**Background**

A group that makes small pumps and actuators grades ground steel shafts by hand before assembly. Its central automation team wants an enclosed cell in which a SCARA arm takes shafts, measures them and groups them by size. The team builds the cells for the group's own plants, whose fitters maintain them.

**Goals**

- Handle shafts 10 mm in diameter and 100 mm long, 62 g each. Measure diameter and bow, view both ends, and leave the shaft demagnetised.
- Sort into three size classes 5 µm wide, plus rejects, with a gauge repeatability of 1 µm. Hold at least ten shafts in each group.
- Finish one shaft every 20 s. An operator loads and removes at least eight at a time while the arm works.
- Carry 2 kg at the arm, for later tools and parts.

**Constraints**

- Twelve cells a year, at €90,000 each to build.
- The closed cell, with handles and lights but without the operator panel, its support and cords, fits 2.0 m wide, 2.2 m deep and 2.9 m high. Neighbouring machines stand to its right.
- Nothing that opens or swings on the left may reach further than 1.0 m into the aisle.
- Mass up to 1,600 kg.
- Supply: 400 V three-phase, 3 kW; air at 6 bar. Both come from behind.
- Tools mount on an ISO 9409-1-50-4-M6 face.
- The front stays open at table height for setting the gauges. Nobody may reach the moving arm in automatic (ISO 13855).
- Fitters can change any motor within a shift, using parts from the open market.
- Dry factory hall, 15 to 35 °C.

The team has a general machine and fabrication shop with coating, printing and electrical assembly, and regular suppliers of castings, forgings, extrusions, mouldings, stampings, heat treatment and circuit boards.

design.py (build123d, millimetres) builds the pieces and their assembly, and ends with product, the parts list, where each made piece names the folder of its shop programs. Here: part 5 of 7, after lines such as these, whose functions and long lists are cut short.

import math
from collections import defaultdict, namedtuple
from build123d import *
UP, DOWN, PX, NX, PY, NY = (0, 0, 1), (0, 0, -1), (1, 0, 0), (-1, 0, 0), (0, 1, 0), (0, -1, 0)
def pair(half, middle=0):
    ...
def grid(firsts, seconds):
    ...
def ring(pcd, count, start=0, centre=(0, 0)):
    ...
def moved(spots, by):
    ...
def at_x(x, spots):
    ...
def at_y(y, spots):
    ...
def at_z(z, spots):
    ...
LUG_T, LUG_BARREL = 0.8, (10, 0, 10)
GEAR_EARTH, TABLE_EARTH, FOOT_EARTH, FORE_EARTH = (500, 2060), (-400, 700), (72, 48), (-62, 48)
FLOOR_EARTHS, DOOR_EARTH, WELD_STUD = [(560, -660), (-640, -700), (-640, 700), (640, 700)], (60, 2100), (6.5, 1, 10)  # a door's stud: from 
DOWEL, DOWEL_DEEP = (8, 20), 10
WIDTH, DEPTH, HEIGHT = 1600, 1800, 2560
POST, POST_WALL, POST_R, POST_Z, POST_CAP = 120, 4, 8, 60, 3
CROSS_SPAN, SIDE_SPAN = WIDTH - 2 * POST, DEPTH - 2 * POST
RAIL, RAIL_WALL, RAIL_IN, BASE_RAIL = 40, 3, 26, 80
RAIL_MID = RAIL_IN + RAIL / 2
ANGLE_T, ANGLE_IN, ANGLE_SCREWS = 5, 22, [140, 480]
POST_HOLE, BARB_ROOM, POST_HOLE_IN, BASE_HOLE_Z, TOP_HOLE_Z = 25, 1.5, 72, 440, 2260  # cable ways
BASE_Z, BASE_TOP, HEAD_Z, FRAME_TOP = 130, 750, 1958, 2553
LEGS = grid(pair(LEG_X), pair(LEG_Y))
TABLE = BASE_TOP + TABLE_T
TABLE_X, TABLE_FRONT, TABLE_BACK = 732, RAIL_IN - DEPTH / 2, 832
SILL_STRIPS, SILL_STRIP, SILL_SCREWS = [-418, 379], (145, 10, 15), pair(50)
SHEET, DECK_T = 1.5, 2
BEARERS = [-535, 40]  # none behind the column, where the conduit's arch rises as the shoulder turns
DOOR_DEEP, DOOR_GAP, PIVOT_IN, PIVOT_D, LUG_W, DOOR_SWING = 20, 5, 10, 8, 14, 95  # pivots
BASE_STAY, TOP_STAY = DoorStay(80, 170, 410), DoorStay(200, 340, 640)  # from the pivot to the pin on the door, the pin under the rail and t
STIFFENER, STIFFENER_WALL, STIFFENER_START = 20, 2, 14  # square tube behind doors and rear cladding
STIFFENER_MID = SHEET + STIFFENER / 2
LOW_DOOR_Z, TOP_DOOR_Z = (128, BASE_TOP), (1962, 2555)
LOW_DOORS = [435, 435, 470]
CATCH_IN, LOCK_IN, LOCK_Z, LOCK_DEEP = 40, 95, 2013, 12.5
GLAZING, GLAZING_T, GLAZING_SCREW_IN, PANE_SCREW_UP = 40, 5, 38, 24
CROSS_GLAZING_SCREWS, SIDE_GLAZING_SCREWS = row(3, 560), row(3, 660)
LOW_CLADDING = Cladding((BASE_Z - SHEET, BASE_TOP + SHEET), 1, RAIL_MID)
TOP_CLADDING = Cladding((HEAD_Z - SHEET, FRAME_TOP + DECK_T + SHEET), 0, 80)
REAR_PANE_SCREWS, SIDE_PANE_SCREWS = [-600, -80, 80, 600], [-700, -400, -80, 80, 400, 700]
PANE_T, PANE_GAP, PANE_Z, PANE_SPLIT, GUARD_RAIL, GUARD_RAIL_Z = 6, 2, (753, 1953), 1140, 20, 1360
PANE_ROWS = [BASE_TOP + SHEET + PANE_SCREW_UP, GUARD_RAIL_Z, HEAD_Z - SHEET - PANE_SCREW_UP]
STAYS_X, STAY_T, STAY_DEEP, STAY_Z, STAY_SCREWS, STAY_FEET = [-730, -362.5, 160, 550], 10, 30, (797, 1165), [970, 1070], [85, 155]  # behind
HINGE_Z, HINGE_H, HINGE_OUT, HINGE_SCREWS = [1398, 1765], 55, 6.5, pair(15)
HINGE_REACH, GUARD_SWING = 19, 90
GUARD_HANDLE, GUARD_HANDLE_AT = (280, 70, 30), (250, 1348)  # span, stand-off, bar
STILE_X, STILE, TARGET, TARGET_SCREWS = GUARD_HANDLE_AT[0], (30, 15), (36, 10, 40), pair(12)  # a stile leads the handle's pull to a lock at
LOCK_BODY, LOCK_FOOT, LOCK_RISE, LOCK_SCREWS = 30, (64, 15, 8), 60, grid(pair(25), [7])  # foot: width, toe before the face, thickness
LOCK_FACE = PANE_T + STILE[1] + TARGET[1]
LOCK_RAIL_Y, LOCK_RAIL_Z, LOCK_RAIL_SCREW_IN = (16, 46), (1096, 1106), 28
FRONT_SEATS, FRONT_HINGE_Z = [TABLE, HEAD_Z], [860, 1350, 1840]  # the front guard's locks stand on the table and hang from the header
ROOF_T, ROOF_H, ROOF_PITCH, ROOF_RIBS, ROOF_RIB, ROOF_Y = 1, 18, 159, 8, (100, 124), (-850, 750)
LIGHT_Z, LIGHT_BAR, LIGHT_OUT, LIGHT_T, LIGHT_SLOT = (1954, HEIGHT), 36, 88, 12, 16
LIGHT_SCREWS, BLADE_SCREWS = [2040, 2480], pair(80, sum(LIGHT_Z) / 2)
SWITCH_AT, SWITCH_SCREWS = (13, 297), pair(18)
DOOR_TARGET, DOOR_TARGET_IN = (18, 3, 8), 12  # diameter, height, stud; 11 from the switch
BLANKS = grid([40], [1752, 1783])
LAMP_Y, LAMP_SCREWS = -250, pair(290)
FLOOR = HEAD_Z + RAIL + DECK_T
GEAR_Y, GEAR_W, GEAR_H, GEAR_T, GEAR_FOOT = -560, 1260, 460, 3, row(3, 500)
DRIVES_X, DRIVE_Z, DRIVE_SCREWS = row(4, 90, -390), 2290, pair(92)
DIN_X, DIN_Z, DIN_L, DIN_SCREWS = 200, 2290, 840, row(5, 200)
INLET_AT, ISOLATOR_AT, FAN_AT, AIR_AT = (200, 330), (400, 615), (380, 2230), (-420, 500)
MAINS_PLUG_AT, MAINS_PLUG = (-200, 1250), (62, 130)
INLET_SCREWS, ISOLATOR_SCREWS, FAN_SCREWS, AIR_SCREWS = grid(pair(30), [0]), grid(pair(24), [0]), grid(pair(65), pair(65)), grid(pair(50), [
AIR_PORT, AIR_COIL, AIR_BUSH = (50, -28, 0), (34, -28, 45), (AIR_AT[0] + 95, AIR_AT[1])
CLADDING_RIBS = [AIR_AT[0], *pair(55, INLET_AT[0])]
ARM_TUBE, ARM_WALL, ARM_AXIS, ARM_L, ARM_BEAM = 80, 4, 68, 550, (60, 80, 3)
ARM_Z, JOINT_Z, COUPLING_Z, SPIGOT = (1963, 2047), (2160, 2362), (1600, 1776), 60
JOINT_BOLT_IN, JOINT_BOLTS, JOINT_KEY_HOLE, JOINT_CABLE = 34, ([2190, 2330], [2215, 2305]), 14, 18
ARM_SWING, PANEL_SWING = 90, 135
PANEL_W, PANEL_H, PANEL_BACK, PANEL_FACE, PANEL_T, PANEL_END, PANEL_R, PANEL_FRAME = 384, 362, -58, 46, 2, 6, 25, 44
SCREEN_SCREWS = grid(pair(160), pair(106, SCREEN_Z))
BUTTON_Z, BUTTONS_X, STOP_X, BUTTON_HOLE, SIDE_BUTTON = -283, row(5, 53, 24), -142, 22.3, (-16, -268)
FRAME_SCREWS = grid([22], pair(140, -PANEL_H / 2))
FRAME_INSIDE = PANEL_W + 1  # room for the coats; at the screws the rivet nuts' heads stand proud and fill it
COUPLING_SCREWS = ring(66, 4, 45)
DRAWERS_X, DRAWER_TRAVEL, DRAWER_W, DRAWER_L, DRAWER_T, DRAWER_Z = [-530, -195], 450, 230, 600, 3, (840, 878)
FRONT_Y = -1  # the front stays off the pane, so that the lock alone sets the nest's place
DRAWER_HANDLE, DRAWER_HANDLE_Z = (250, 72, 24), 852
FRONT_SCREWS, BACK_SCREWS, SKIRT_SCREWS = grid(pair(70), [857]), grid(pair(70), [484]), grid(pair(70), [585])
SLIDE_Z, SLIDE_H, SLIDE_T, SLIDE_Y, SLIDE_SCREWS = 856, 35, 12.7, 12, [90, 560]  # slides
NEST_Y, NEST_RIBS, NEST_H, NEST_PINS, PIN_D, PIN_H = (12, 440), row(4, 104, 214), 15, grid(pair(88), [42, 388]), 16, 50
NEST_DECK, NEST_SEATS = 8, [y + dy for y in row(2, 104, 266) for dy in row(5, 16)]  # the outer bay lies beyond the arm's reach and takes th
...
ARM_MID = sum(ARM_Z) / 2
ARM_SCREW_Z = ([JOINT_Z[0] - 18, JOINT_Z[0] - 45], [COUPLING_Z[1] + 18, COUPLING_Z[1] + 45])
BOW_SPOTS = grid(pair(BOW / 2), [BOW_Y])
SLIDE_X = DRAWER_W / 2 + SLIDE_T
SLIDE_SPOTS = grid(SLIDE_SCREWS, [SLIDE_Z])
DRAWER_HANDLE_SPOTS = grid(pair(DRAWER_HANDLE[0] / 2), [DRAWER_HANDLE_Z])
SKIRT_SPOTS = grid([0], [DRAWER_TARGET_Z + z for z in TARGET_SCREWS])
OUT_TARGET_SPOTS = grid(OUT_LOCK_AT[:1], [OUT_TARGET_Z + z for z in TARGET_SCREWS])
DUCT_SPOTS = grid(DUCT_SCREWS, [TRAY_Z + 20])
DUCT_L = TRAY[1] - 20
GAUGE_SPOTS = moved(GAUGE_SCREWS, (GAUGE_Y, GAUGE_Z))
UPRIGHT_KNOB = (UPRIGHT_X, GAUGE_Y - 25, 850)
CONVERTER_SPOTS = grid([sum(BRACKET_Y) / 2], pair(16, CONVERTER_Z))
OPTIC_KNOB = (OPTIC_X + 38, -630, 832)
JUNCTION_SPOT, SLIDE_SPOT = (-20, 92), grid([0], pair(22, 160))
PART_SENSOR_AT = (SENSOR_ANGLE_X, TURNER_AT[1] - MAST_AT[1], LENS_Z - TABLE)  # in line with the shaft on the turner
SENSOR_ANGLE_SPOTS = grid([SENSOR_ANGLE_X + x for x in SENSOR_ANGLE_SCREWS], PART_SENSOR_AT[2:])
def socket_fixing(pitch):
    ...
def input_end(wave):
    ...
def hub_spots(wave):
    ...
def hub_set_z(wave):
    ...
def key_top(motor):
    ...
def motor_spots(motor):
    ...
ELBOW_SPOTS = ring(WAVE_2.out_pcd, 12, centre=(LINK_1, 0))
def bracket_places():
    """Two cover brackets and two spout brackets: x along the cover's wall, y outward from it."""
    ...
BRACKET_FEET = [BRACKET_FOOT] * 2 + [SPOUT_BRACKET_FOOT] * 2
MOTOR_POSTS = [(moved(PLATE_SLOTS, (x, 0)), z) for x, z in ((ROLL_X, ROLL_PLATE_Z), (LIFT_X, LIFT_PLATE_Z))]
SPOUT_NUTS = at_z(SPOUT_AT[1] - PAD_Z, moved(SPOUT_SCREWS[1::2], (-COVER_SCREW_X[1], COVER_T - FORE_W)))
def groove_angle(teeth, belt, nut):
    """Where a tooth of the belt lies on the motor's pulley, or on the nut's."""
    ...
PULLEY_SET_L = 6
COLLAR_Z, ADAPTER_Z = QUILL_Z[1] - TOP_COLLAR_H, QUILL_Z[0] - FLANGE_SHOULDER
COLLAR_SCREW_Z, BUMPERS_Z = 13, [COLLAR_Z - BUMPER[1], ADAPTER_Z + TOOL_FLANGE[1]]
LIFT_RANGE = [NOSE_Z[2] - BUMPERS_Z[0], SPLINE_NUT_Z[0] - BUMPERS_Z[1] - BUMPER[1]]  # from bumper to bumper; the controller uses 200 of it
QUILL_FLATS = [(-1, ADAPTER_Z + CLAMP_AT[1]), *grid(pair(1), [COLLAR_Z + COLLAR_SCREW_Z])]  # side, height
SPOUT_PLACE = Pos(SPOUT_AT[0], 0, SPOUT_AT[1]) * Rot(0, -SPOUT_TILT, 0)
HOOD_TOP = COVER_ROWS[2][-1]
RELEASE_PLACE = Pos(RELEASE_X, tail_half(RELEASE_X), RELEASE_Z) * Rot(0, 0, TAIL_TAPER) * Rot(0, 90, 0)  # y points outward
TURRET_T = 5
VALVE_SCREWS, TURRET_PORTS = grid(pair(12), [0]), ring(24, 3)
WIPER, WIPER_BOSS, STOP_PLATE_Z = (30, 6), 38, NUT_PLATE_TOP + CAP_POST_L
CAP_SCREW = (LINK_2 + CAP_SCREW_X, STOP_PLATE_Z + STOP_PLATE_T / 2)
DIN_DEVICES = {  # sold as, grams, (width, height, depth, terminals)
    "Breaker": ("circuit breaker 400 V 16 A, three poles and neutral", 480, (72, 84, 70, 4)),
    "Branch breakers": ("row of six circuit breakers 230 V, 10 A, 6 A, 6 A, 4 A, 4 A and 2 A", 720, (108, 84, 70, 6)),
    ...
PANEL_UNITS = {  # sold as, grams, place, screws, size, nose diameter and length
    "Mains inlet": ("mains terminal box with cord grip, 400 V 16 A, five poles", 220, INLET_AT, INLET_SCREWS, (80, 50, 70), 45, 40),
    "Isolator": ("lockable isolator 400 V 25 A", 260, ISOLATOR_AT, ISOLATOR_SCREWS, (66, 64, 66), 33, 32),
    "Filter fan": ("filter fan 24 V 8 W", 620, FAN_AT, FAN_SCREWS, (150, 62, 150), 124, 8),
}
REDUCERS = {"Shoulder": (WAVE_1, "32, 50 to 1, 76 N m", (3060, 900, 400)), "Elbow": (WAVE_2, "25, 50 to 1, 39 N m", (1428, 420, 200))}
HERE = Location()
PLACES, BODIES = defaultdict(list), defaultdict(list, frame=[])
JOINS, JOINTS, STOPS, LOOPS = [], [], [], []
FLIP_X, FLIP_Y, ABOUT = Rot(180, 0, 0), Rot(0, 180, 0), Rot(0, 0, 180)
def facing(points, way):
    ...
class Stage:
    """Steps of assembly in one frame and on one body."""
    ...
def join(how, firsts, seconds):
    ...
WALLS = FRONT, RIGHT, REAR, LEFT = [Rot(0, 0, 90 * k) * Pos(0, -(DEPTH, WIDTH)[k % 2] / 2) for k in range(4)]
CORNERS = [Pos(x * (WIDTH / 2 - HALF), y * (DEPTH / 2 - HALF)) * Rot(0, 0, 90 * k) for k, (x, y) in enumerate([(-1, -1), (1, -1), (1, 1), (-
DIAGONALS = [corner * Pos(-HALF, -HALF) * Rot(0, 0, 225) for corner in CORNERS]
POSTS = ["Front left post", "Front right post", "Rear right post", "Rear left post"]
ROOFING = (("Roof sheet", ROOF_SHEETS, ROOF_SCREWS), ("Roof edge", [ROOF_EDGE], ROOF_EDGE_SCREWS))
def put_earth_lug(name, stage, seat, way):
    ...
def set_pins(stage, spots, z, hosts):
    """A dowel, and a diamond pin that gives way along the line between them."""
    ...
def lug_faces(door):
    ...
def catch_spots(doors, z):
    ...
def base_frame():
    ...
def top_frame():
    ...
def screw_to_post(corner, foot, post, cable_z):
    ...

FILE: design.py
def stand_up(cell):
    """Base frame, wedges, table and posts."""
    cell.fit("base frame", base_frame())
    places = [Pos(x, y) * Rot(0, 0, 180 * (y > 0)) for x, y in LEGS]
    cell.step(cell.place("Wedge base", places) + cell.place("Wedge top", places), DOWN, 30)
    cell.put("Table plate")
    cell.screws("Sunk", 12, 35, at_z(TABLE, LEGS), DOWN)
    join("snap", cell.put("Table bush", [Pos(*at, TABLE) for at in TABLE_CABLES]), ["Table plate-1"])
    put_earth_lug("table", cell, (*TABLE_EARTH, BASE_TOP), DOWN).screws("Cap", 5, 10, [(0, 0, LUG_T)], DOWN)
    cell.put("Sill strip", [Pos(x, TABLE_FRONT, SILL_SPOTS[0][1]) for x in SILL_STRIPS], NY)
    cell.screws("Sunk", 5, 20, at_y(TABLE_FRONT - SILL_STRIP[1], SILL_SPOTS), PY)
    for name, corner in zip(POSTS, CORNERS):
        post = cell.aside(corner)
        tube = post.put(name)
        join("weld", post.put("Post cap", [Pos(0, 0, HEIGHT - POST_CAP)]) + post.put("Post foot", [Pos(0, 0, POST_Z)], DOWN), tube)
        for seats, way in zip(on_inner_faces(RAIL_MID, [low + z for low in (BASE_Z, HEAD_Z) for z in ANGLE_SCREWS]), (NX, NY)):
            post.rivet_nuts(8, seats, way, tube)
        for seats, way in cleat_seats(name.lower().removesuffix(" post")):
            post.rivet_nuts(8, seats, way, tube)
        if "left" in name:  # for the guard doors' hinges
            post.rivet_nuts(5, *((at_x(-HALF, hinge_spots()), PX) if "Front" in name else (at_y(-HALF, hinge_spots()), PY)), tube)
        if "Front" in name:  # for the front guard's
            spots = hinge_spots(FRONT_HINGE_Z)
            post.rivet_nuts(5, *((at_y(-HALF, spots), PY) if "left" in name else (at_x(-HALF, spots), PX)), tube)
        foot = post.aside()
        foot.put("Levelling foot")
        foot.put("Foot nut", [Pos(0, 0, POST_Z - 14.8)])
        post.fit(f"foot of the {name.lower()}", foot, DOWN)
        cell.at(corner).fit(name.lower(), post, (-1, -1, 0), 200)
        screw_to_post(cell.at(corner), BASE_Z, name, BASE_HOLE_Z)


# ---- The arm

ROBOT = Pos(*ROBOT_AT, TABLE + RISER[2]) * Rot(0, 0, -90)
LINK, FOREARM = ROBOT * Pos(0, 0, LINK_Z), ROBOT * Pos(LINK_1, 0, FORE_Z)
GROOVE_STEP = 360 / NUT_TEETH
ROLL_PHASE = groove_angle(ROLL_TEETH, ROLL_BELT, True)
QUILL_TURN = ROLL_PHASE + GROOVE_STEP * round((TOOL_TURN - ROLL_PHASE) / GROOVE_STEP)
QUILL = FOREARM * Pos(LINK_2, 0) * Rot(0, 0, QUILL_TURN)
PLATE_Z = ADAPTER_Z - ADAPTER[2]
JAW_Z = PLATE_Z - TOOL_PLATE[2] - GRIPPER[2]


def reducer(name, seat, driven):
    """A strain wave unit with the keyed hub on its input."""
    wave, unit, rotor = REDUCERS[name][0], seat.aside(), f"{name.lower()} rotor"
    keyed = unit.at(Rot(0, 0, HUB_KEY_AT), rotor)
    unit.step(unit.place(f"{name} reducer housing") + unit.at(body=driven).place(f"{name} reducer output") + keyed.place(f"{name} reducer input"))
    hub = keyed.at(Pos(0, 0, input_end(wave)))
    hub.put(f"{name} hub", way=DOWN, travel=30)
    hub.screws("Cap", wave.in_screw, 2 * wave.in_screw + 6, at_z(-hub_flange(wave), hub_spots(wave)), UP)
    seat.joint(rotor, "hinge", rotor, (0, 0, 0), UP)
    return unit

def mount_motor(name, flange, motor, length, turn=0):
    flange.step(flange.place(f"{name} stator") + flange.at(Rot(0, 0, turn), f"{name.lower()} rotor").place(f"{name} rotor"), DOWN, 60)
    flange.screws("Cap", motor.screw, length, at_z(-MOTOR_FLANGE, motor_spots(motor)), UP)


def lock_hub(name, seat, motor):
    """With the motor screwed home, so that neither its bearings nor the reducer's are loaded along the axis."""
    wave, hub = REDUCERS[name][0], seat.at(Rot(0, 0, HUB_KEY_AT), f"{name.lower()} rotor")
    hub.screws("Set", wave.screw, HUB_SET_L, [(key_top(motor) + HUB_SET_L, 0, hub_set_z(wave))], NX, wave.od / 2)


def mount_board(seat, name, fixings):
    seat.put("Standoff", [Pos(*at) for at in fixings], UP, 20)
    seat.put(name, [Pos(0, 0, STANDOFF_H)], UP, 60)
    seat.screws("Cap", 3, 6, at_z(STANDOFF_H + BOARD_T, fixings), DOWN)


def belt_drive(forearm, name, motor, x, z, plate_z, teeth, belt):
    drive, rotor, turn = forearm.aside(Pos(x, 0)), f"{name.lower()} rotor", groove_angle(teeth, belt, False)
    drive.put(f"{name} plate", [Pos(0, 0, plate_z)])
    flange = drive.at(Pos(0, 0, plate_z + MOTOR_PLATE_T) * FLIP_X)
    mount_motor(name, flange, motor, 6 + 2 * motor.screw, -turn)
    pulley = drive.at(Pos(0, 0, z + TEETH_Z[1] + 0.5 - PULLEY_FACE / 2) * Rot(0, 0, turn) * FLIP_X, rotor)
    pulley.put(f"{name} pulley", travel=40)
    pulley.screws("Set", 4, PULLEY_SET_L, [(key_top(motor) + PULLEY_SET_L, 0, PULLEY_HUB / 2)], NX)
    if motor is MOTOR_3:
        brake = flange.at(Pos(0, 0, -motor.length) * FLIP_Y)
        brake.step(flange.at(Rot(0, 0, -turn) * Pos(0, 0, -motor.length) * FLIP_X, rotor).place("Brake disc") + brake.place("Brake body"), UP, 30)
        brake.screws("Cap", 3, 35, at_z(BRAKE_H, BRAKE_SCREWS), DOWN)
    # The endless belt is looped round the motor's pulley and goes in with it; the nut's pulley has an open end for its other loop.
    drive.steps.append({"put": drive.place(f"{name} belt", [Pos(0, 0, z)]), "in_place": "wound"})
    forearm.fit(f"{name.lower()} drive", drive)
    forearm.joint(rotor, "hinge", rotor, (x, 0, z), UP)


def mount_nut_pulley(nut):
    nut.put("Nut pulley", travel=40)
    nut.screws("Cap", 4, 30, at_z(TEETH_Z[1] - 4.5, ring(NUT_CORE_PCD, 6)), DOWN)


def mount_tool(quill):
    face = quill.at(Pos(0, 0, ADAPTER_Z))
    flange = face.aside()
    clamp = flange.put("Tool flange")
    join("press", flange.put("Flange dowel", [Pos(*FLANGE_PIN, -FLANGE_DOWEL[1] / 2)], DOWN, 20), clamp)
    face.fit("flange", flange, DOWN, 50)
    face.screws("Set", 6, 25, [(1 - QUILL_D / 2 - 25, 0, CLAMP_AT[1])], PX)
    face.screws("Cap", 6, 25, [(-CLAMP_SEAT, *CLAMP_AT)], PX, 25)
    join("clamp", clamp, ["Quill-1"])
    face.put("Adapter", way=DOWN, travel=20)
    face.screws("Cap", 6, 50, at_z(-ADAPTER_SEAT, FLANGE_SCREWS), UP, ADAPTER[2] - ADAPTER_SEAT)
    hand = quill.aside()
    jaws = {"left jaw": HERE, "right jaw": ABOUT}
    hand.step(hand.place("Gripper body", [Pos(0, 0, JAW_Z)]) + [hand.at(turn, body).place(body.capitalize(), [Pos(0, 0, JAW_Z)])[0] for body, turn in jaws.items()])
    plate = hand.aside(Pos(0, 0, PLATE_Z))
    host = plate.put("Tool plate")
    join("press", plate.put("Hand dowel", [Pos(*at, HAND_DOWEL_OUT - HAND_DOWEL[1]) for at in HAND_PINS]), host)
    hand.fit("tool plate", plate)
    hand.screws("Cap", 5, 25, at_z(PLATE_Z - 6, GRIPPER_SCREWS), DOWN)
    quill.fit("hand", hand, DOWN)
    quill.screws("Cap", 5, 30, at_z(PLATE_Z - TOOL_PLATE[2] + 5, ADAPTER_SCREWS), UP)
    for body, turn in jaws.items():
        jaw = quill.at(turn * Pos(0, 0, JAW_Z), body)
        jaw.put("Finger", way=PY)
        jaw.screws("Cap", 4, 22, at_y(JAW_REACH + FINGER[1] + 5.5, FINGER_SCREWS), NY)
        jaw.put("Finger pad", [Pos(0, JAW_REACH + FINGER[1] / 2, FINGER_Z[0])], DOWN, 20)
        side = quill.at(turn * Location(Plane((0, ADAPTER[1] / 2, ADAPTER_Z - ADAPTER[2] / 2), x_dir=UP, z_dir=PY)))
        side.put("Sensor box")
        side.screws("Cap", 4, 12, at_z(6, grid(SENSOR_BOX_SCREWS, [0])), DOWN)
        quill.at(turn).joint(body, "slide", body, (0, 0, JAW_Z), PY, [0, JAW_STROKE])


def cover_forearm(forearm):
    for k, (place, foot) in enumerate(zip(bracket_places(), BRACKET_FEET)):
        bracket = forearm.aside(place)
        strip = bracket.put("Cover bracket" if foot is BRACKET_FOOT else "Spout bracket")
        bracket.rivet_nuts(4, [(0, 0, COVER_SCREW_Z - PAD_Z)], NY, strip)
        if foot is SPOUT_BRACKET_FOOT:
            bracket.rivet_nuts(4, SPOUT_NUTS, DOWN, strip)
        forearm.fit(f"bracket {k + 1}", bracket)
        forearm.at(place).screws("Cap", 4, 10, at_z(BRACKET_T, foot), DOWN)
    tail, (valve, ports) = forearm.aside(), TURRETS
    tail.put("Tail cover")
    tail.put("Air valve", [Pos(*valve[:2], valve[3] - TURRET_T)], DOWN, 240)
    tail.screws("Button", 3, 10, at_z(valve[3], moved(VALVE_SCREWS, valve[:2])), DOWN)
    tail.put("Bulkhead fitting", [Pos(*at, ports[3]) for at in moved(TURRET_PORTS, ports[:2])])
    tail.put("Fitting nut", [Pos(*at, ports[3] - TURRET_T) * FLIP_X for at in moved(TURRET_PORTS, ports[:2])], DOWN, 220)
    mount_button(tail.at(RELEASE_PLACE), "Black button", (0, 0, 0), PY, COVER_T)
    forearm.fit("tail", tail, UP, 160)
    inlet = forearm.aside()
    inlet.put("Spout")
    inlet.at(SPOUT_PLACE).put("Spout fitting", [Pos(0, 0, SPOUT[1][1])])
    inlet.at(SPOUT_PLACE).put("Ring nut", [Pos(0, 0, SPOUT[1][1] - SPOUT_END) * FLIP_X], DOWN, 130)
    forearm.fit("spout", inlet)
    forearm.put("Hose clip", [Pos(*SPOUT_SCREWS[-1], HOOD_TOP)], PY, 20)
    forearm.screws("Button", 4, 10, at_z(HOOD_TOP, SPOUT_SCREWS[:-1]) + at_z(HOOD_TOP + CLIP_T, SPOUT_SCREWS[-1:]), DOWN)
    right = forearm.aside()  # the harness is drawn in and plugged now, with the motors bare
    half = right.put("Right cover")
    join("press", right.put("Insert", facing(at_y(0, HOOD_SCREWS), PY), PY, 20), half)
    forearm.fit("right cover", right, NY)
    forearm.put("Left cover", way=PY)
    forearm.screws("Cap", 4, 14, at_y(HOOD_SCREW_SEAT, HOOD_SCREWS), NY, FORE_W)
    for place in bracket_places():
        forearm.at(place).screws("Button", 4, 10, [(0, COVER_T, COVER_SCREW_Z - PAD_Z)], NY)
    for name, side in (("Left nose shell", 1), ("Right nose shell", -1)):
        forearm.put(name, way=(0, side, 0))
        for z, length in zip(NOSE_SCREW_Z, (12, 10)):
            forearm.screws("Button", 4, length, [(LINK_2, side * NOSE_SCREW_SEAT, z)], (0, -side, 0))
    nose = forearm.at(Pos(LINK_2, 0))
    nose.put("Cap post", [Pos(*at, NUT_PLATE_TOP) for at in CAP_POSTS])
    nose.put("Stop plate", [Pos(0, 0, STOP_PLATE_Z)], UP, 300)
    nose.screws("Sunk", 4, 16, at_z(STOP_PLATE_Z + STOP_PLATE_T, CAP_POSTS), DOWN)
    cap = forearm.put("Nose cap", travel=340)
    for side in (1, -1):
        forearm.screws("Button", 4, 12, at_y(side * NOSE_R, [CAP_SCREW]), (0, -side, 0))
    join("press", nose.put("Wiper", [Pos(0, 0, NOSE_Z[2] - WIPER[1])], UP, 290), cap)


def forearm_group():
    forearm = Stage(FOREARM, "forearm")
    forearm.put("Forearm chassis")
    forearm.put("Elbow buffer", facing([ELBOW_BUFFER_AT], DOWN), DOWN, 20)
    put_earth_lug("forearm", forearm, (*FORE_EARTH, PAD_Z), UP).screws("Cap", 5, 10, [(0, 0, LUG_T)], DOWN)
    forearm.fit("elbow reducer", reducer("Elbow", forearm.at(FLIP_X), "inner link"), DOWN)
    forearm.screws("Cap", WAVE_2.screw, 20, at_z(-WAVE_2.flange, ring(WAVE_2.pcd, 12)), UP)
    mount_motor("Elbow", forearm.at(Pos(0, 0, FORE_BOSS_H) * FLIP_X), MOTOR_2, 20, HUB_KEY_AT)
    lock_hub("Elbow", forearm.at(FLIP_X), MOTOR_2)
    nose = forearm.at(Pos(LINK_2, 0))
    join("press", nose.put("Small dowel", [Pos(*at, NUT_PLATE_TOP - SMALL_DOWEL[1]) for at in NUT_PLATE_PINS]), ["Forearm chassis-1"])
    spline = Stage(QUILL, "spline nut", forearm.steps)
    nose.step(nose.place("Spline nut ring") + spline.place("Spline nut"), DOWN)
    nose.screws("Cap", 4, 16, at_z(-NOSE_BOSS_H - NUT_FLANGE[1], ring(NUT_PCD, 6)), UP)
    mount_nut_pulley(spline.at(Pos(0, 0, SPLINE_NUT_Z[1])))
    belt_drive(forearm, "Roll", MOTOR_4, ROLL_X, ROLL_Z, ROLL_PLATE_Z, ROLL_TEETH, ROLL_BELT)
    belt_drive(forearm, "Lift", MOTOR_3, LIFT_X, LIFT_Z, LIFT_PLATE_Z, LIFT_TEETH, LIFT_BELT)
    carrier = nose.aside()
    screw = carrier.at(Rot(0, 0, groove_angle(LIFT_TEETH, LIFT_BELT, True)), "screw nut")
    carrier.put("Nut plate", [Pos(0, 0, NUT_PLATE_Z)])
    carrier.step(carrier.place("Screw nut ring") + screw.place("Screw nut"))
    carrier.screws("Cap", 4, 14, at_z(NUT_PLATE_TOP + NUT_FLANGE[1], ring(NUT_PCD, 6)), DOWN)
    mount_nut_pulley(screw.at(Pos(0, 0, SCREW_NUT_Z[0]) * FLIP_X))
    nose.fit("screw nut", carrier)
    nose.screws("Cap", 4, 16, at_z(NUT_PLATE_TOP, NUT_PLATE_SCREWS), DOWN)
    for spots, z in MOTOR_POSTS:  # each motor's plate is slid back to tension its belt
        forearm.screws("Cap", 5, 16, at_z(z + MOTOR_PLATE_T, spots), DOWN)
    mount_board(forearm.at(Pos(FORE_BOARD_X, 0, PAD_Z)), "Forearm board", FORE_BOARD_HOLES)
    quill = spline.at(body="quill")
    quill.put("Quill", travel=260)
    cover_forearm(forearm)
    for z, way, end, other in zip(BUMPERS_Z, (UP, DOWN), LIFT_RANGE, ("Nose cap-1", "Spline nut-1")):
        bumper = quill.put("Bumper", [Pos(0, 0, z)], way, 60)
        join("press", bumper, ["Quill-1"])
        STOPS.append({"joint": "lift", "at": end, "between": bumper + [other]})
    quill.put("Top collar", [Pos(0, 0, COLLAR_Z)])
    for side, z in QUILL_FLATS[1:]:
        quill.screws("Set", 6, 12, [(side * (QUILL_D / 2 - 1 + 12), 0, z)], (-side, 0, 0))
    mount_tool(quill)
    quill.put("Quill swivel", [Pos(0, 0, QUILL_Z[1])], UP, 20)
    nose.joint("roll", "hinge", "spline nut", (0, 0, 0), UP, pair(J4_RANGE))
    nose.joint("screw nut", "hinge", "screw nut", (0, 0, 0), UP)
    spline.joint("lift", "slide", "quill", (0, 0, 0), UP, LIFT_RANGE)
    return forearm


def socket_group():
    plate = Stage(ROBOT)
    plate.put("Socket plate")
    plate.put("Bulkhead fitting", [Pos(0, 0, -SOCKET_PLATE[2]) * FLIP_X], DOWN, 20)
    plate.put("Fitting nut", travel=20)
    for at, (name, (_, pitch)) in zip(SOCKETS, SOCKET_SHELLS.items()):
        socket = plate.at(Pos(*at, -SOCKET_PLATE[2]))
        socket.put(name, way=DOWN)
        socket.screws("Cap", 3, 6, at_z(-3, socket_fixing(pitch)), UP)
    return plate


def arm_group():
    """Every screw in the arm's drives and tool goes in with threadlocker."""
    base = Stage(ROBOT)
    base.put("Column")
    put_earth_lug("column", base, (*FOOT_EARTH, 0), DOWN).screws("Cap", 5, 10, [(0, 0, LUG_T)], DOWN)
    join("press", base.put("Diamond pin", [Pos(*YOKE_PIN, SHELF_Z[1] - DOWEL_DEEP)]), ["Column-1"])
    seat = base.at(Pos(0, 0, SEAT_1))
    cartridge = seat.aside()
    cartridge.put("Bell")
    cartridge.fit("shoulder reducer", reducer("Shoulder", seat, "inner link"))
    mount_motor("Shoulder", cartridge.at(Pos(0, 0, -BELL_L)), MOTOR_1, 16, HUB_KEY_AT)
    lock_hub("Shoulder", cartridge, MOTOR_1)
    base.fit("shoulder drive", cartridge, UP, 200)  # with its leads plugged in; they hang out of the open foot
    seat.screws("Cap", WAVE_1.screw, 35, at_z(WAVE_1.flange, ring(WAVE_1.pcd, 12)), DOWN)
    link = Stage(LINK, "inner link", base.steps)
    link.put("Inner link")
    trunnion = link.put("Trunnion", [Pos(0, 0, HUB_SEAT + LINK_FLOOR)])
    link.screws("Cap", WAVE_1.screw, 30, at_z(HUB_SEAT + LINK_FLOOR + TRUNNION_FLANGE, ring(WAVE_1.out_pcd, 12)), DOWN)
    inner = base.at(body="inner link").place("Inner bearing ring", [Pos(0, 0, DRUM_Z[0])])
    outer = base.place("Outer bearing ring", [Pos(0, 0, DRUM_Z[0])])
    base.step(inner + outer, UP, 30)
    join("press", inner, trunnion)
    head = base.aside()
    head.put("Head")
    head.put("Shoulder buffer", facing(SHOULDER_BUFFERS, PX), PX, 20)
    base.fit("head", head, UP, 160)
    base.screws("Cap", 8, 25, at_z(SHELF_Z[1] - SHELF_WALL, YOKE_SCREWS), UP)
    base.put("Hatch", [Pos(0, 0, SHELF_Z[0] + 2 - SHEET)], DOWN)
    base.screws("Button", 4, 8, at_z(SHELF_Z[0] + 2 - SHEET, HATCH_SCREWS), UP)
    base.put("Head fitting", [Pos(CONDUIT_AT, 0, CONDUIT_Z)])
    lid = base.aside(Pos(0, 0, DRUM_Z[1]))
    lid.put("Lid")
    lid.put("Lid plug", [Pos(LID_PLUG, 0, LID_H)])
    mount_board(lid.at(Pos(BATTERY_BOARD_X, 0, -3) * FLIP_X), "Battery board", BATTERY_BOARD_HOLES)
    base.fit("lid", lid)
    base.screws("Sunk", 3, 12, at_z(DRUM_Z[1] + 5, LID_SCREWS), DOWN)
    link.put("Elbow pilot", [Pos(LINK_1, 0, ELBOW_SEAT)])
    base.fit("forearm", forearm_group())
    link.screws("Cap", WAVE_2.screw, 16, at_z(ELBOW_SEAT - ELBOW_FLOOR, ELBOW_SPOTS), UP)
    link.put("Link cover", way=DOWN, travel=20)
    link.screws("Button", 4, 8, at_z(-SHEET, LINK_SCREWS), UP)
    base.fit("sockets", socket_group(), DOWN)  # wired outside the foot
    base.screws("Cap", 4, 10, at_z(-SOCKET_PLATE[2], SOCKET_SCREWS), UP)
    # The arm's own ranges; within them the safety controller's zone keeps it its braking distance and 20 more off the guards.
    base.joint("shoulder", "hinge", "inner link", (0, 0, LINK_Z), UP, pair(J1_RANGE))
    link.joint("elbow", "hinge", "forearm", (LINK_1, 0, ELBOW_SEAT), UP, pair(J2_RANGE))
    return base


def mount_arm(cell):
    base = cell.at(ROBOT)
    join("press", base.put("Dowel", [Pos(*at, -RISER[2] - DOWEL_DEEP) for at in FOOT_PINS]), ["Table plate-1"])
    set_pins(base, FOOT_PINS, 0, base.put("Riser", [Pos(*at, -RISER[2]) for at in FOOT_PINS]))
    base.fit("arm", arm_group(), UP, 200)
    base.screws("Cap", 12, 150, at_z(FOOT_H, FOOT_SCREWS), DOWN)


# ---- What stands on the table

def gauge_group():
    gauges = Stage()
    gauges.put("Gauge plate")
    for name in ("Gauge slab", "Bed foot", "Optic foot", "Optic block", "Converter bracket"):
        gauges.put(name)
    bed = gauges.aside()
    bed.put("Gauge bed")
    bed.put("Bow probe", facing([BOW_PROBE_AT], DOWN), UP, PROBE_L)
    bed.screws("Set", 4, 12, [(BED_X, JAW_Y - PROBE_D / 2 - 12, BOW_PROBE_SCREW_Z)], PY)
    gauges.fit("bed", bed)
    air = gauges.aside()
    air.put("Gauge upright")
    air.put("Gauge head", [Location(Plane((UPRIGHT_X + UPRIGHT_T, GAUGE_Y, GAUGE_Z), x_dir=PY, z_dir=PX))], PX)
    air.screws("Sunk", 6, 25, at_x(UPRIGHT_X, GAUGE_SPOTS), PX)
    air.put("Air gauge", [Pos(AIR_GAUGE_X, GAUGE_Y, AIR_GAUGE_Z)])
    air.screws("Sunk", 4, 12, at_z(AIR_GAUGE_Z + AIR_GAUGE_FOOT[2], moved(grid(AIR_GAUGE_SCREWS, [0]), (AIR_GAUGE_X, GAUGE_Y))), DOWN)
    air.put("Gauge regulator", facing([(UPRIGHT_X, GAUGE_Y, GAUGE_Z)], NX), NX)
    air.put("Knob", facing([UPRIGHT_KNOB], NX), NX)
    gauges.put("Air converter", [Pos(BRACKET_X[2], sum(BRACKET_Y) / 2, CONVERTER_Z)])
    gauges.screws("Cap", 5, 35, at_x(BRACKET_X[1], CONVERTER_SPOTS), PX)
    gauges.put("Bed rail", [Pos(x, 0, BED) for x in BED_RAILS])
    gauges.screws("Cap", 6, 40, at_z(BED + 28, grid(BED_RAILS, BED_RAIL_SCREWS)), DOWN)
    gauges.put("Knob", facing(at_x(BED_RAILS[0] - 10, grid(KNOB_Y, [BED + 20])), NX), NX, 14)
    gauges.fit("air gauge", air, UP, 200)
    gauges.step(gauges.place("Micrometer") + gauges.place("Micrometer face"), UP, 200)
    for length, spots in ((50, UPRIGHT_SCREWS + BRACKET_SCREWS), (35, BED_SCREWS)):
        gauges.screws("Sunk", 6, length, at_z(TABLE, spots), UP)
    gauges.screws("Cap", 6, 100, at_z(TABLE + 7, OPTIC_SCREWS), UP)
    gauges.put("Knob", facing([OPTIC_KNOB], NY), NY)
    jaws = gauges.put("Gauge jaw", [Pos(x, JAW_Y, JAW_BASE) for x in JAWS_X[::3]])
    gauges.put("Guide jaw", [Pos(x, JAW_Y, JAW_BASE) for x in JAWS_X[1:3]])
    gauges.screws("Cap", 6, 25, at_z(JAW_BASE + JAW_FOOT_H, grid(JAWS_X, [JAW_SCREW_Y])), DOWN)
    gauges.put("Probe bar")
    middle = sum(PROBE_BAR_Y) / 2
    gauges.screws("Cap", 6, 50, at_z(PROBE_BAR_TOP - 19, grid(PROBE_BAR_SCREWS, [middle])), DOWN)
    join("rests", gauges.put("Workpiece", facing([(BED_X, JAW_Y, PART_Z)], PX)), jaws)
    gauges.put("Probe", facing(at_y(JAW_Y + PART_D / 2, grid(JAWS_X, [PART_Z])), PY), PY)
    gauges.screws("Set", 4, 12, at_z(PART_Z + 16, grid(JAWS_X, [middle])), DOWN)
    return gauges


def mount_lock(seat, screw, name="Guard lock"):
    seat.put(name)
    seat.screws("Cap", 4, screw, at_z(LOCK_FOOT[2], LOCK_SCREWS), DOWN, 80)


def mount_stations(cell):
    cell.screws("Button", 6, 12, at_z(TABLE, TABLE_PLUGS), DOWN)
    join("press", cell.put("Dowel", [Pos(*at, TABLE - DOWEL_DEEP) for at in PLATE_DOWELS]), ["Table plate-1"])
    turner = cell.at(Pos(*TURNER_AT, TABLE))
    turner.step(turner.place("Turner drive") + turner.at(body="turner").place("Turner head"))
    turner.joint("turner", "hinge", "turner", (0, 0, TURNER_H), UP, pair(TURNER_SWING))
    cell.fit("gauges", gauge_group(), UP, 250)
    cell.screws("Cap", 8, 25, at_z(PLATE, PLATE_SCREWS), DOWN)
    mast = cell.aside(Pos(*MAST_AT, TABLE))
    mast.put("Reader mast")
    mast.put("Mast cap", [Pos(0, 0, MAST[2])])
    mast.screws("Cap", 6, 30, at_z(MAST[2] + MAST_CAP - 20, MAST_SCREWS), DOWN)
    mast.put("Code reader", [Pos(-MAST[0] / 2, 0)], NX)
    mast.screws("Cap", 5, 30, at_x(-MAST[0] / 2 - 22, SLIDE_SPOT), PX)
    mast.put("Junction box", facing(at_y(-MAST[1] / 2, [JUNCTION_SPOT]), NY), NY)
    mast.put("Sensor angle", way=PY)
    mast.screws("Cap", 5, 16, at_y(MAST[1] / 2 + SENSOR_ANGLE[2], SENSOR_ANGLE_SPOTS), NY)
    mast.put("Part sensor", facing([PART_SENSOR_AT], NX), NX)
    cell.fit("mast", mast, UP, 250)
    demag = cell.aside(Pos(*DEMAG_AT, TABLE))
    demag.step(demag.place("Demagnetiser") + demag.place("Demag lens", facing(at_y(-DEMAG[1] / 2, [DEMAG_LAMP]), NY)))
    demag.screws("Button", 5, 10, at_y(DEMAG_TOE, DEMAG_FRONT_SCREWS), PY)
    demag.put("Demag top", [Pos(0, 0, DEMAG[2])])
    demag.screws("Sunk", 6, 16, at_z(DEMAG[2] + DEMAG_TOP, DEMAG_TOP_SCREWS), DOWN)
    for side in (1, -1):
        demag.put("Demag cheek", [Pos(side * (DEMAG[0] + DEMAG_CHEEK) / 2 - DEMAG_CHEEK / 2, 0)], (side, 0, 0))
        demag.screws("Button", 6, 12, at_x(side * (DEMAG[0] / 2 + DEMAG_CHEEK), CHEEK_SCREWS), (-side, 0, 0))
    cell.fit("demagnetiser", demag, UP, 250)
    cell.put("Valve manifold", [Pos(*MANIFOLD_AT, TABLE)])
    cell.put("Amplifier", [Pos(*AMPLIFIER_AT, TABLE)])
    cell.put("Tray stand", [Pos(*at, TABLE) for at in STANDS[:-2]])
    cell.put("Master stand", [Pos(*at, TABLE) for at in STANDS[-2:]])
    cell.screws("Cap", 8, 35, at_z(BASE_TOP, STANDS + FROM_BELOW), UP)
    cell.at(LEFT).put("Drawer stand", [Pos(x, 0) for x in DRAWERS_X])
    cell.screws("Cap", 8, 16, at_z(TABLE + DRAWER_T, drawer_spots(STAND_SCREWS)), DOWN)
    for x in DRAWERS_X:
        mount_lock(cell.at(LEFT * Pos(x, 0) * Pos(*OUT_LOCK_AT, TABLE + DRAWER_T) * ABOUT), 20, "Low guard lock")
        mount_lock(cell.at(LEFT * Pos(x, 0) * Pos(*DRAWER_LOCK_AT, TABLE)), 16)
    cell.at(LEFT).put("Pane stay", [Pos(x, 0) for x in STAYS_X])
    cell.screws("Cap", 5, 30, at_z(BASE_TOP, STAY_SPOTS), UP)
    cell.at(LEFT).put("Lock rail")
    cell.at(LEFT).screws("Cap", 5, 20, at_z(LOCK_RAIL_Z[1], grid(STAYS_X, [LOCK_RAIL_SCREW_IN])), DOWN)


def mount_trays(cell):
    tray = cell.aside(Pos(*TRAY_AT, TRAY_Z))
    duct = tray.at(Pos(TRAY[0] / 2, 0, DUCT_Z - TRAY_Z))
    tube = duct.put("Tray duct")
    for y, way in ((-DUCT_L / 2 - DUCT_CAP, NY), (DUCT_L / 2, PY)):
        join("weld", duct.put("Duct cap", [Pos(0, y)], way), tube)
    duct.rivet_nuts(6, at_x(0, moved(DUCT_SPOTS, (0, -DUCT_Z))), PX, tube)
    tray.put("Tray")
    tray.screws("Button", 6, 12, at_x(TRAY[0] / 2 - TRAY_T, moved(DUCT_SPOTS, (0, -TRAY_Z))), PX)
    tray.put("Pallet", [Pos(0, y, TRAY_T) for y in PALLET_Y])
    seat, overhanging = TRAY_T + PALLET_SEAT, grid(PALLET_SCREWS, PALLET_Y[:1])
    tray.screws_on_washers("Cap", 25, at_z(seat, overhanging), DOWN)
    tray.put("Nut M8", facing(at_z(0, overhanging), DOWN), DOWN, 20)
    cell.fit("tray", tray)
    cell.screws_on_washers("Cap", 25, at_z(TRAY_Z + seat, STANDS[:-2]), DOWN)
    cell.put("Pallet", [Pos(*MASTER_AT, MASTER_Z) * Rot(0, 0, 90)], UP, 40)
    cell.screws_on_washers("Cap", 25, at_z(MASTER_Z + PALLET_SEAT, STANDS[-2:]), DOWN)


DRAWERS = list(zip(("rear drawer", "front drawer"), DRAWERS_X, (DRAWER_TRAVEL, 0)))  # body, place, how far it stands out

def mount_drawer(wall, body, x, out):
    fixed = wall.at(Pos(x, 0))
    slides = fixed.aside()
    drawer, top = slides.at(Pos(0, -out), body), DRAWER_Z[1]
    drawer.rivet_nuts(5, at_y(FRONT_Y, FRONT_SCREWS), PY, drawer.put("Drawer pan"))
    for side, turn in ((1, HERE), (-1, FLIP_Y)):
        place = [Pos(side * DRAWER_W / 2, 0, SLIDE_Z) * turn]
        slides.step(slides.place("Outer slide", place) + drawer.place("Inner slide", place), (side, 0, 0))
        drawer.screws("Button", 4, 10, at_x(side * (DRAWER_W / 2 - DRAWER_T), SLIDE_SPOTS), (side, 0, 0))
    drawer.put("Drawer nest", [Pos(0, 0, top)])
    drawer.put("Nest pin", [Pos(*at, top + NEST_DECK) for at in NEST_PINS])
    drawer.screws("Cap", 6, 25, at_z(top - DRAWER_T, NEST_PINS), UP)
    skirt = drawer.aside()
    skirt.put("Drawer skirt")
    targets = skirt.put("Guard target", [Pos(0, DRAWER_END, DRAWER_TARGET_Z)], PY)
    skirt.screws("Button", 4, 12, at_y(DRAWER_END - DRAWER_T, SKIRT_SPOTS), PY)
    targets = targets + skirt.put("Guard target", [Pos(OUT_LOCK_AT[0], DRAWER_END - DRAWER_T, OUT_TARGET_Z) * ABOUT], NY, 40)
    skirt.screws("Button", 4, 12, at_y(DRAWER_END, OUT_TARGET_SPOTS), NY)
    drawer.fit(f"skirt of the {body}", skirt, DOWN)
    drawer.put("Drawer back")
    drawer.screws("Button", 5, 16, at_z(top + DRAWER_T, BACK_SCREWS) + at_z(top, SKIRT_SCREWS), DOWN)
    drawer.put("Nut M5", facing(at_z(top - 2 * DRAWER_T, BACK_SCREWS + SKIRT_SCREWS), DOWN), DOWN)
    fixed.fit(body, slides, UP, 50, [(0, -700, 0)])
    for side in (1, -1):
        fixed.screws("Button", 4, 6, at_x(side * (SLIDE_X + DRAWER_T), SLIDE_SPOTS), (-side, 0, 0))
    fixed.joint(body, "slide", body, (0, 0, SLIDE_Z), NY, [-out, DRAWER_TRAVEL - out])
    for at, target, lock in zip((0, DRAWER_TRAVEL), targets, ("Guard lock", "Low guard lock")):
        STOPS.append({"joint": body, "at": at - out, "between": [target, f"{lock}-{DRAWERS_X.index(x) + 1}"]})


def mount_drawer_front(wall, body, x, out):
    drawer = wall.at(Pos(x, FRONT_Y - out), body)
    front = drawer.aside()
    front.put("Drawer front")
    front.put("Drawer handle", [Pos(0, -DRAWER_T, DRAWER_HANDLE_Z)], NY)
    front.screws("Button", 6, 16, at_y(0, DRAWER_HANDLE_SPOTS), NY)
    drawer.fit(f"front of the {body}", front, NY)
    drawer.screws("Button", 5, 10, at_y(-DRAWER_T, FRONT_SCREWS), PY)


# ---- Overhead

DIN_ROW = ["Breaker", "Contactor", "Contactor", "Branch breakers", "Power supply", "Electronic fuse", "Electronic fuse", "Safety relay", "Controller", "Terminals"]
BREAKER, CONTACTOR_1, CONTACTOR_2, BRANCHES, SUPPLY, FUSES_1, FUSES_2, SAFETY, CONTROLLER, TERMINALS = range(len(DIN_ROW))
DIN_WIDTHS = [DIN_DEVICES[device][2][0] + 6 for device in DIN_ROW]
DIN_PLACES = [DIN_X - sum(DIN_WIDTHS) / 2 + sum(DIN_WIDTHS[:k]) + wide / 2 for k, wide in enumerate(DIN_WIDTHS)]
DOOR_SWITCH = (48, 20, 13)


def mount_controls(cell):
    gear = cell.aside()
    gear.rivet_nuts(5, at_y(GEAR_Y, GEAR_SPOTS), PY, gear.put("Gear plate"))
    put_earth_lug("gear", gear, *at_y(GEAR_Y, [GEAR_EARTH]), NY).screws("Cap", 5, 10, [(0, 0, LUG_T)], DOWN)
    for name, spots in (("Large servo drive", DRIVES_X[:1]), ("Small servo drive", DRIVES_X[1:])):
        gear.put(name, [Pos(x, GEAR_Y, DRIVE_Z) for x in spots], NY)
    gear.screws("Cap", 5, 12, at_y(GEAR_Y - 4, grid(DRIVES_X, [DRIVE_Z + z for z in DRIVE_SCREWS])), PY)
    rail = gear.put("Top hat rail", [Pos(DIN_X, GEAR_Y, DIN_Z)], NY)
    gear.screws("Button", 5, 10, at_y(GEAR_Y - 1, [(DIN_X + x, DIN_Z) for x in DIN_SCREWS]), PY)
    for name, x in zip(DIN_ROW, DIN_PLACES):
        join("snap", gear.put(name, [Pos(x, GEAR_Y, DIN_Z)], NY, 20), rail)
    cell.fit("control gear", gear, NY, 420)
    cell.screws("Cap", 6, 12, at_z(FLOOR + GEAR_T, grid(GEAR_FOOT, BEARERS[:1])), DOWN)
    for at in FLOOR_CABLES:
        join("snap", cell.put("Floor bush", [Pos(*at, FLOOR)]), ["Overhead floor-1"])
    for at in FLOOR_EARTHS:
        put_earth_lug(at, cell, (*at, FLOOR), UP).screws("Cap", 5, 10, [(0, 0, LUG_T)], DOWN)
    lamp = cell.at(Pos(0, LAMP_Y, HEAD_Z + RAIL) * FLIP_X)
    lamp.put("Lamp", travel=50)
    lamp.screws("Button", 4, 10, at_z(3, grid(LAMP_SCREWS, [0])), DOWN, 2 * RAIL)
    switch = cell.at(CORNERS[1] * Location(Plane((-HALF, HALF - SWITCH_AT[0], SWITCH_AT[1]), x_dir=UP, z_dir=NX)))
    switch.put("Door switch", travel=30)
    switch.screws("Cap", 4, 10, at_z(6, grid(SWITCH_SCREWS, [0])), DOWN, 30)
    cell.at(CORNERS[1]).screws("Button", 8, 10, at_y(HALF, moved(BLANKS, (-HALF, 0))), NY)
    for diagonal in DIAGONALS[1::2]:
        light = cell.at(diagonal)
        light.put("Light bar", way=PX)
        light.screws("Cap", 4, 20, at_x(LIGHT_BAR - LIGHT_SLOT - 8, grid([0], LIGHT_SCREWS)), NX)
        light.put("Light blade", way=PX)
        light.screws("Button", 4, 30, at_y(-15, BLADE_SPOTS), PY)


PANEL = DIAGONALS[0] * Pos(ARM_AXIS + ARM_L, 0, COUPLING_Z[0])


def mount_button(face, name, at, way, wall, collar=0):
    seat = face.at(Location(Plane(at, x_dir=UP if way == PX else PX, z_dir=way)) * Rot(0, 0, 90 * (way == PX)))
    if collar:
        seat.put("Stop collar")
    seat.put(name, [Pos(0, 0, collar)])
    seat.put("Contact block", [Pos(0, 0, -wall)], DOWN, 20)


BUSH_IN = 32.5  # where a bush's flange meets the inside of the round tube


def mount_swing_arm(cell):
    wall, arm = cell.at(DIAGONALS[0]), cell.at(DIAGONALS[0], "swing arm")
    housing, spindle = wall.place("Wall joint"), arm.place("Wall spindle", [Pos(ARM_AXIS, 0)])
    wall.step(housing + spindle, PX)
    for k, way in enumerate((NX, NY)):
        cell.at(CORNERS[0]).screws("Cap", 8, 20, on_inner_faces(JOINT_BOLT_IN, JOINT_BOLTS[k], POST_WALL - POST)[k], way, POST + 20)
    join("press", wall.put("Tube plug", [Pos(ARM_AXIS, 0, JOINT_Z[1])]), housing)
    boom = arm.aside(Pos(ARM_AXIS, 0))
    beam = boom.put("Arm beam", [Pos(0, 0, ARM_MID)])
    neck, drop = boom.put("Neck tube"), boom.put("Drop tube", [Pos(ARM_L, 0)])
    join("weld", beam, neck + drop)
    join("weld", boom.put("Neck cap", [Pos(0, 0, ARM_Z[0])], DOWN), neck)
    for tube, x, way in ((neck, BUSH_IN, NX), (drop, ARM_L - BUSH_IN, PX)):
        join("snap", boom.put("Post bush", facing([(x, 0, ARM_MID)], way), way, BUSH_IN - 6, [(0, 0, 200)]), tube)
    join("press", boom.put("Tube plug", [Pos(ARM_L, 0, ARM_Z[1])]), drop)
    arm.fit("boom", boom, DOWN)
    arm.screws("Button", 8, 16, at_y(-ARM_TUBE / 2, grid([ARM_AXIS], ARM_SCREW_Z[0])), PY)
    case = Stage(PANEL, "panel")
    shell = case.put("Panel shell")
    join("weld", case.put("Panel top", [Pos(0, 0, -PANEL_END)]) + case.put("Panel bottom", [Pos(0, 0, -PANEL_H)], DOWN), shell)
    for side in (1, -1):
        case.rivet_nuts(4, at_x(side * FRAME_INSIDE / 2, FRAME_SCREWS), (-side, 0, 0), shell)
    coupling = [Pos(0, 0, -COUPLING_Z[0])]
    sleeve, spigot = case.place("Coupling sleeve", coupling), case.at(body="swing arm").place("Coupling spindle", coupling)
    case.step(sleeve + spigot)
    case.screws("Cap", 6, 16, at_z(-PANEL_END, COUPLING_SCREWS), UP)
    case.put("Panel bow", [Pos(0, 0, -PANEL_H)], DOWN)
    case.screws("Cap", 8, 16, at_z(PANEL_END - PANEL_H, BOW_SPOTS), DOWN, onward=[(0, 120, 0)])
    mount_button(case, "Red button", (PANEL_W / 2, *SIDE_BUTTON), PX, PANEL_T)
    face = case.aside()
    face.put("Panel frame")
    face.put("Fascia", way=PY)
    face.put("Touch screen", way=NY)
    face.screws("Button", 3, 10, at_y(PANEL_FACE + PANEL_T, SCREEN_SCREWS), NY)
    for name, x in zip(["Emergency stop", "Red button", "Red button", "Selector", "Red button", "Black button"], [STOP_X, *BUTTONS_X]):
        mount_button(face, name, (x, PANEL_FACE + PANEL_T, BUTTON_Z), PY, 2 * PANEL_T, collar=x == STOP_X)
    case.fit("panel face", face, PY)
    for side in (1, -1):
        case.screws("Button", 4, 8, at_x(side * (FRAME_INSIDE / 2 + PANEL_T), FRAME_SCREWS), (-side, 0, 0))
    arm.fit("panel", case, DOWN)
    arm.screws("Button", 8, 16, at_y(-ARM_TUBE / 2, grid([ARM_AXIS + ARM_L], ARM_SCREW_Z[1])), PY)
    wall.joint("swing arm", "hinge", "swing arm", (ARM_AXIS, 0, JOINT_Z[0]), UP, pair(ARM_SWING), holds_by=housing + spindle)
    arm.joint("panel", "hinge", "panel", (ARM_AXIS + ARM_L, 0, COUPLING_Z[1]), UP, pair(PANEL_SWING), holds_by=sleeve + spigot)


# ---- Skin of the cabinet

TURN_PANE = Pos(0, PANE_T) * ABOUT


def fit_rear_cladding(panel, pan):
    join("weld", panel.put("Cladding rib", [Pos(x, 0) for x in CLADDING_RIBS], PY), pan)
    panel.rivet_nuts(5, at_y(0, moved(AIR_SCREWS, AIR_AT)), PY, pan)
    join("snap", panel.put("Panel bush", facing(at_y(0, [AIR_BUSH]), NY), NY, 20), pan)
    panel.put("Air unit", [Pos(AIR_AT[0], 0, AIR_AT[1])], NY)
    panel.screws("Cap", 5, 12, at_y(-3, moved(AIR_SCREWS, AIR_AT)), PY)


def mount_glazing_angle(wall, kind, screws, z, top):
    angle = wall.at(Pos(0, 0, z) * (FLIP_Y if top else HERE))
    angle.put(f"{kind} glazing angle", way=NY)
    angle.screws("Button", 6, 16, at_z(GLAZING_T, grid(screws, [GLAZING_SCREW_IN])), DOWN, GLAZING)


def clad(wall, name, kind, cladding, units=()):
    span, screws = {"Side": (SIDE_SPAN, SIDE_GLAZING_SCREWS), "Rear": (CROSS_SPAN, CROSS_GLAZING_SCREWS)}[kind]
    panel, (z, glazed, _) = wall.aside(), cladding
    pan = panel.put(name)
    if name == "Rear cladding":
        fit_rear_cladding(panel, pan)
    for unit in units:
        _, _, (x, high), fixings, *_ = PANEL_UNITS[unit]
        panel.put(unit, [Pos(x, SHEET, high)], PY)
        panel.screws("Button", 5, 10, at_y(0, moved(fixings, (x, high))), PY)
    x, y, high = panel_earth(span, cladding)
    panel.screws("Button", 5, 10, [(x, y, high)], NX)
    put_earth_lug(pan[0], panel, (x - SHEET, y, high), NX).put("Nut M5", [Pos(0, 0, LUG_T)], UP, 20)
    wall.fit(f"{name.lower()} {len(PLACES[name])}", panel, NY)
    wall.screws("Button", 6, 12, at_z(z[1 - glazed], edge_spots(span, cladding)), (DOWN, UP)[glazed])
    mount_glazing_angle(wall, kind, screws, z[glazed], top=not glazed)


def glaze(wall, kind, span, screws):
    rail, round_the_rail = wall.at(Pos(0, 0, GUARD_RAIL_Z)), [(0, 0, 40), (0, -200, 0)]
    for turn in (HERE, FLIP_Y):
        cleat = rail.at(turn * Pos(-span / 2, 0))
        cleat.put("Rail cleat", way=NY)
        cleat.screws("Cap", 8, 16, [(GLAZING_T, RAIL_MID, 0)], NX, onward=round_the_rail)
    rail.put(f"{kind} guard rail", way=NY)
    rail.screws("Cap", 6, 16, at_y(PANE_T + GUARD_RAIL + GLAZING_T, cleat_spots(span)), NY, onward=round_the_rail)
    wall.put(f"{kind} pane", [HERE, TURN_PANE], NY)
    for length, rows in ((16, PANE_ROWS[1:2]), (12, PANE_ROWS[::2])):
        wall.screws_on_washers("Button", length, at_y(0, grid(screws, rows)), PY, "Pane washer")


def hang_guard(wall, body, side, guard=SIDE_GUARD):
    for z, turn, screw in zip(guard.seats, (HERE, FLIP_Y), guard.lock_screws):
        mount_lock(wall.at(Pos(side * STILE_X, LOCK_FACE, z) * turn), screw)
    fixed = wall.aside()
    door = fixed.at(body=body)

    def handed(spots):
        return [(side * x, z) for x, z in spots]

    pane = door.put(guard.door, [HERE if side > 0 else TURN_PANE])
    hinges = [Pos(side * guard.hinge_x, -HINGE_OUT, z) * (HERE if side > 0 else FLIP_Y) for z in guard.hinges_z]
    leaves = door.step(fixed.place("Frame leaf", hinges) + door.place("Door leaf", hinges), NY)
    STOPS.append({"joint": body, "at": GUARD_SWING, "between": pane + leaves[:1]})
    door.screws("Button", 5, 20, at_y(-5, handed(leaf_spots(guard))), PY)
    door.put("Nut M5", facing(at_y(PANE_T, handed(leaf_spots(guard))), PY), PY, 20)
    door.put("Guard handle", [Pos(side * GUARD_HANDLE_AT[0], 0, GUARD_HANDLE_AT[1]) * Rot(0, 90, 0)], NY)
    door.put(guard.stile, [Pos((side - 1) * STILE_X, 0)], PY)
    door.screws("Button", 8, 35, at_y(PANE_T + STILE[1], handed(HANDLE_SPOTS)), NY)
    door.put("Guard target", [Pos(side * STILE_X, PANE_T + STILE[1], z) for z in guard.targets_z], PY)
    door.screws("Button", 4, 30, at_y(0, handed(target_spots(guard))), PY)
    wall.fit(body, fixed, NY)
    wall.screws("Button", 5, 12, at_y(-5, handed(moved(leaf_spots(guard), (2 * HINGE_REACH, 0)))), PY)
    # Its two magnetic locks hold it shut; open, it swings freely
    wall.joint(body, "hinge", body, (side * guard.hinge_x, -HINGE_OUT, guard.hinges_z[0]), (0, 0, side), [0, GUARD_SWING], holds_by="hand")


def mount_stay(leaf, door, pan, rail_z):
    """The stay turns on the door's stiffener, and slides on a pin under the rail."""
    stay, body, z = stay_of(door), f"{leaf.body} stay", rail_z - PIVOT_SHOULDER
    kind, line = "Top" if stay is TOP_STAY else "Base", stay_line(stay, 0)
    eye = (door.pivot + door.hand * stay.door, STIFFENER_MID, z)
    tube = leaf.put(f"{kind} stiffener", [Pos(door.pivot, 0, z - STIFFENER / 2) * (HERE if door.hand > 0 else FLIP_Y)], PY)
    join("weld", tube, pan)
    leaf.rivet_nuts(6, [eye], DOWN, tube)
    bar = leaf.at(Pos(*eye) * Rot(0, 0, math.degrees(math.atan2(line.Y, door.hand * line.X))), body)
    copy = bar.put(f"{kind} stay", travel=20)
    leaf.put("Pivot screw", [Pos(*eye)], UP, 20)
    leaf.joint(body, "hinge", body, eye, UP)
    LOOPS.append({"between": [body, "frame"], "type": "slot", "at": bar.point(line.length, 0, 0), "axis": list(UP), "along": bar.way(PX)})
    return copy


def hang_door(wall, body, name, door, catch_z, behind=None):
    """Behind names the door with the lock, which must open first."""
    catch = wall.put("Door catch", facing(catch_spots([door], catch_z), NY), NY, 40)
    leaf, after = wall.aside(body=body), {}
    pan = leaf.put(name, [Pos(door.pivot, 0, sum(door.z) / 2) * (HERE if door.hand > 0 else FLIP_Y)])
    if behind:
        join("weld", leaf.put("Door tab", [Pos(from_free_edge(door, 0), 0, sum(door.z) / 2)], PY), pan)
        after = {"after": {f"{behind} lock": 90, behind: DOOR_SWING}}
    if door.z == TOP_DOOR_Z:
        stud = (door.pivot + door.hand * DOOR_EARTH[0], DOOR_EARTH[1])
        join("weld", leaf.put("Weld stud", facing(at_y(SHEET, [stud]), PY), PY), pan)
        put_earth_lug(body, leaf, *at_y(SHEET + WELD_STUD[1], [stud]), PY).put("Nut M5", [Pos(0, 0, LUG_T)], UP, 20)
    if door is BASE_DOORS[-1]:
        tag = [(from_free_edge(door, DOOR_TARGET_IN), SWITCH_AT[1])]
        leaf.put("Door target", facing(at_y(0, tag), NY), NY)
        leaf.put("Nut M5", facing(at_y(SHEET, tag), PY), PY, 30)
    if "lock" in name:
        lock, key = leaf.at(Pos(from_free_edge(door, LOCK_IN), 0, LOCK_Z)), f"{body} lock"
        lock.step(lock.place("Lock barrel") + lock.at(body=key).place("Lock plug"), NY, 30)
        lock.put("Lock nut", way=PY, travel=30)
        lock.joint(key, "hinge", key, (0, 0, 0), PY, [0, 90], holds_by="hand")
        after = {"after": {key: 90}}
    low, top = lug_faces(door)
    rail_z = FRAME_TOP - RAIL if door.z == TOP_DOOR_Z else BASE_TOP - BASE_RAIL
    stay = mount_stay(leaf, door, pan, rail_z)
    wall.put("Pivot washer", [Pos(door.pivot, PIVOT_IN, top)], UP, 20)
    wall.fit(body, leaf, NY)
    wall.put("Pivot screw", [Pos(door.pivot, PIVOT_IN, top)], UP, 20)
    wall.put("Pivot screw", [Pos(door.pivot, PIVOT_IN, low) * FLIP_X], DOWN, 20)
    pin = wall.put("Pivot screw", [Pos(*stay_pins([door])[0], rail_z) * FLIP_X], DOWN, 20)
    if "lock" in name:  # the tongue goes in through the side that is still open
        tongue, past = Stage(lock.frame, key, wall.steps), [(0, 0, 40), (0, 135, 0), (-1100, 0, 0)]
        tongue.put("Lock tongue", way=PY, travel=3, onward=past)
        tongue.screws("Button", 4, 8, [(0, LOCK_DEEP + 2, 0)], NY, 14, past)
    # Its magnet holds it shut, and its stay ends the swing
    wall.joint(body, "hinge", body, (door.pivot, PIVOT_IN, top), (0, 0, -door.hand), [0, DOOR_SWING], holds_by="hand", **after)
    STOPS.extend({"joint": body, "at": at, "between": meeting} for at, meeting in ((0, pan + catch), (DOOR_SWING, stay + pin)))


def build_cell():
    cell = Stage()
    front, right, rear, left = [cell.at(wall) for wall in WALLS]
    stand_up(cell)
    mount_stations(cell)
    mount_trays(cell)
    mount_arm(cell)
    cell.fit("top frame", top_frame(), UP, 620)
    for name, corner in zip(POSTS, CORNERS):
        screw_to_post(cell.at(corner), HEAD_Z, name, TOP_HOLE_Z)
    mount_swing_arm(cell)
    mount_controls(cell)
    for k, door in enumerate(BASE_DOORS):
        hang_door(front, f"base door {k + 1}", "Base door" if door.width == LOW_DOORS[0] else "Wide base door", door, BASE_TOP - BASE_RAIL / 2)
    for wall, side, kind, doors in ((front, "front", "Front", FRONT_DOORS), (left, "left", "Side", LEFT_DOORS)):
        hang_door(wall, f"{side} door 1", f"{kind} door", doors[0], HEAD_Z + RAIL / 2, behind=f"{side} door 2")
        hang_door(wall, f"{side} door 2", f"{kind} lock door", doors[1], HEAD_Z + RAIL / 2)
    for wall in (right, left):
        clad(wall, "Side cladding", "Side", LOW_CLADDING)
    clad(rear, "Rear cladding", "Rear", LOW_CLADDING, ["Mains inlet", "Isolator"])
    clad(right, "Right top panel", "Side", TOP_CLADDING)
    clad(rear, "Rear top panel", "Rear", TOP_CLADDING, ["Filter fan"])
    mount_glazing_angle(left, "Side", SIDE_GLAZING_SCREWS, HEAD_Z, top=True)
    for drawer in DRAWERS:
        mount_drawer(left, *drawer)
    left.step(left.place("Drawer pane") + left.place("Short pane"), NY, DRAWER_TRAVEL + 20)
    left.screws("Button", 5, 12, at_y(0, grid(SIDE_PANE_SCREWS, PANE_ROWS[:1])), PY)
    left.screws("Button", 5, 16, at_y(0, grid(STAYS_X, STAY_SCREWS)), PY)
    for drawer in DRAWERS:
        mount_drawer_front(left, *drawer)
    glaze(right, "Side", SIDE_SPAN, SIDE_PANE_SCREWS)
    glaze(rear, "Rear", CROSS_SPAN, REAR_PANE_SCREWS)
    hang_guard(left, "front guard", 1)
    hang_guard(left, "rear guard", -1)
    hang_guard(front, "right front guard", 1, FRONT_GUARD)
    hang_guard(front, "left front guard", -1, FRONT_GUARD)
    roof = cell.at(Pos(0, 0, FRAME_TOP + DECK_T))
    for name, spots, screws in ROOFING:
        roof.put(name, [Pos(x, 0) for x in spots])
        roof.screws("Button", 4, 8, at_z(ROOF_T, [spot for x in spots for spot in moved(screws, (x, 0))]), DOWN)
    cell.put("Mains plug", [Pos(*MAINS_PLUG_AT)], PY)
    return cell.steps


ORDER = build_cell()
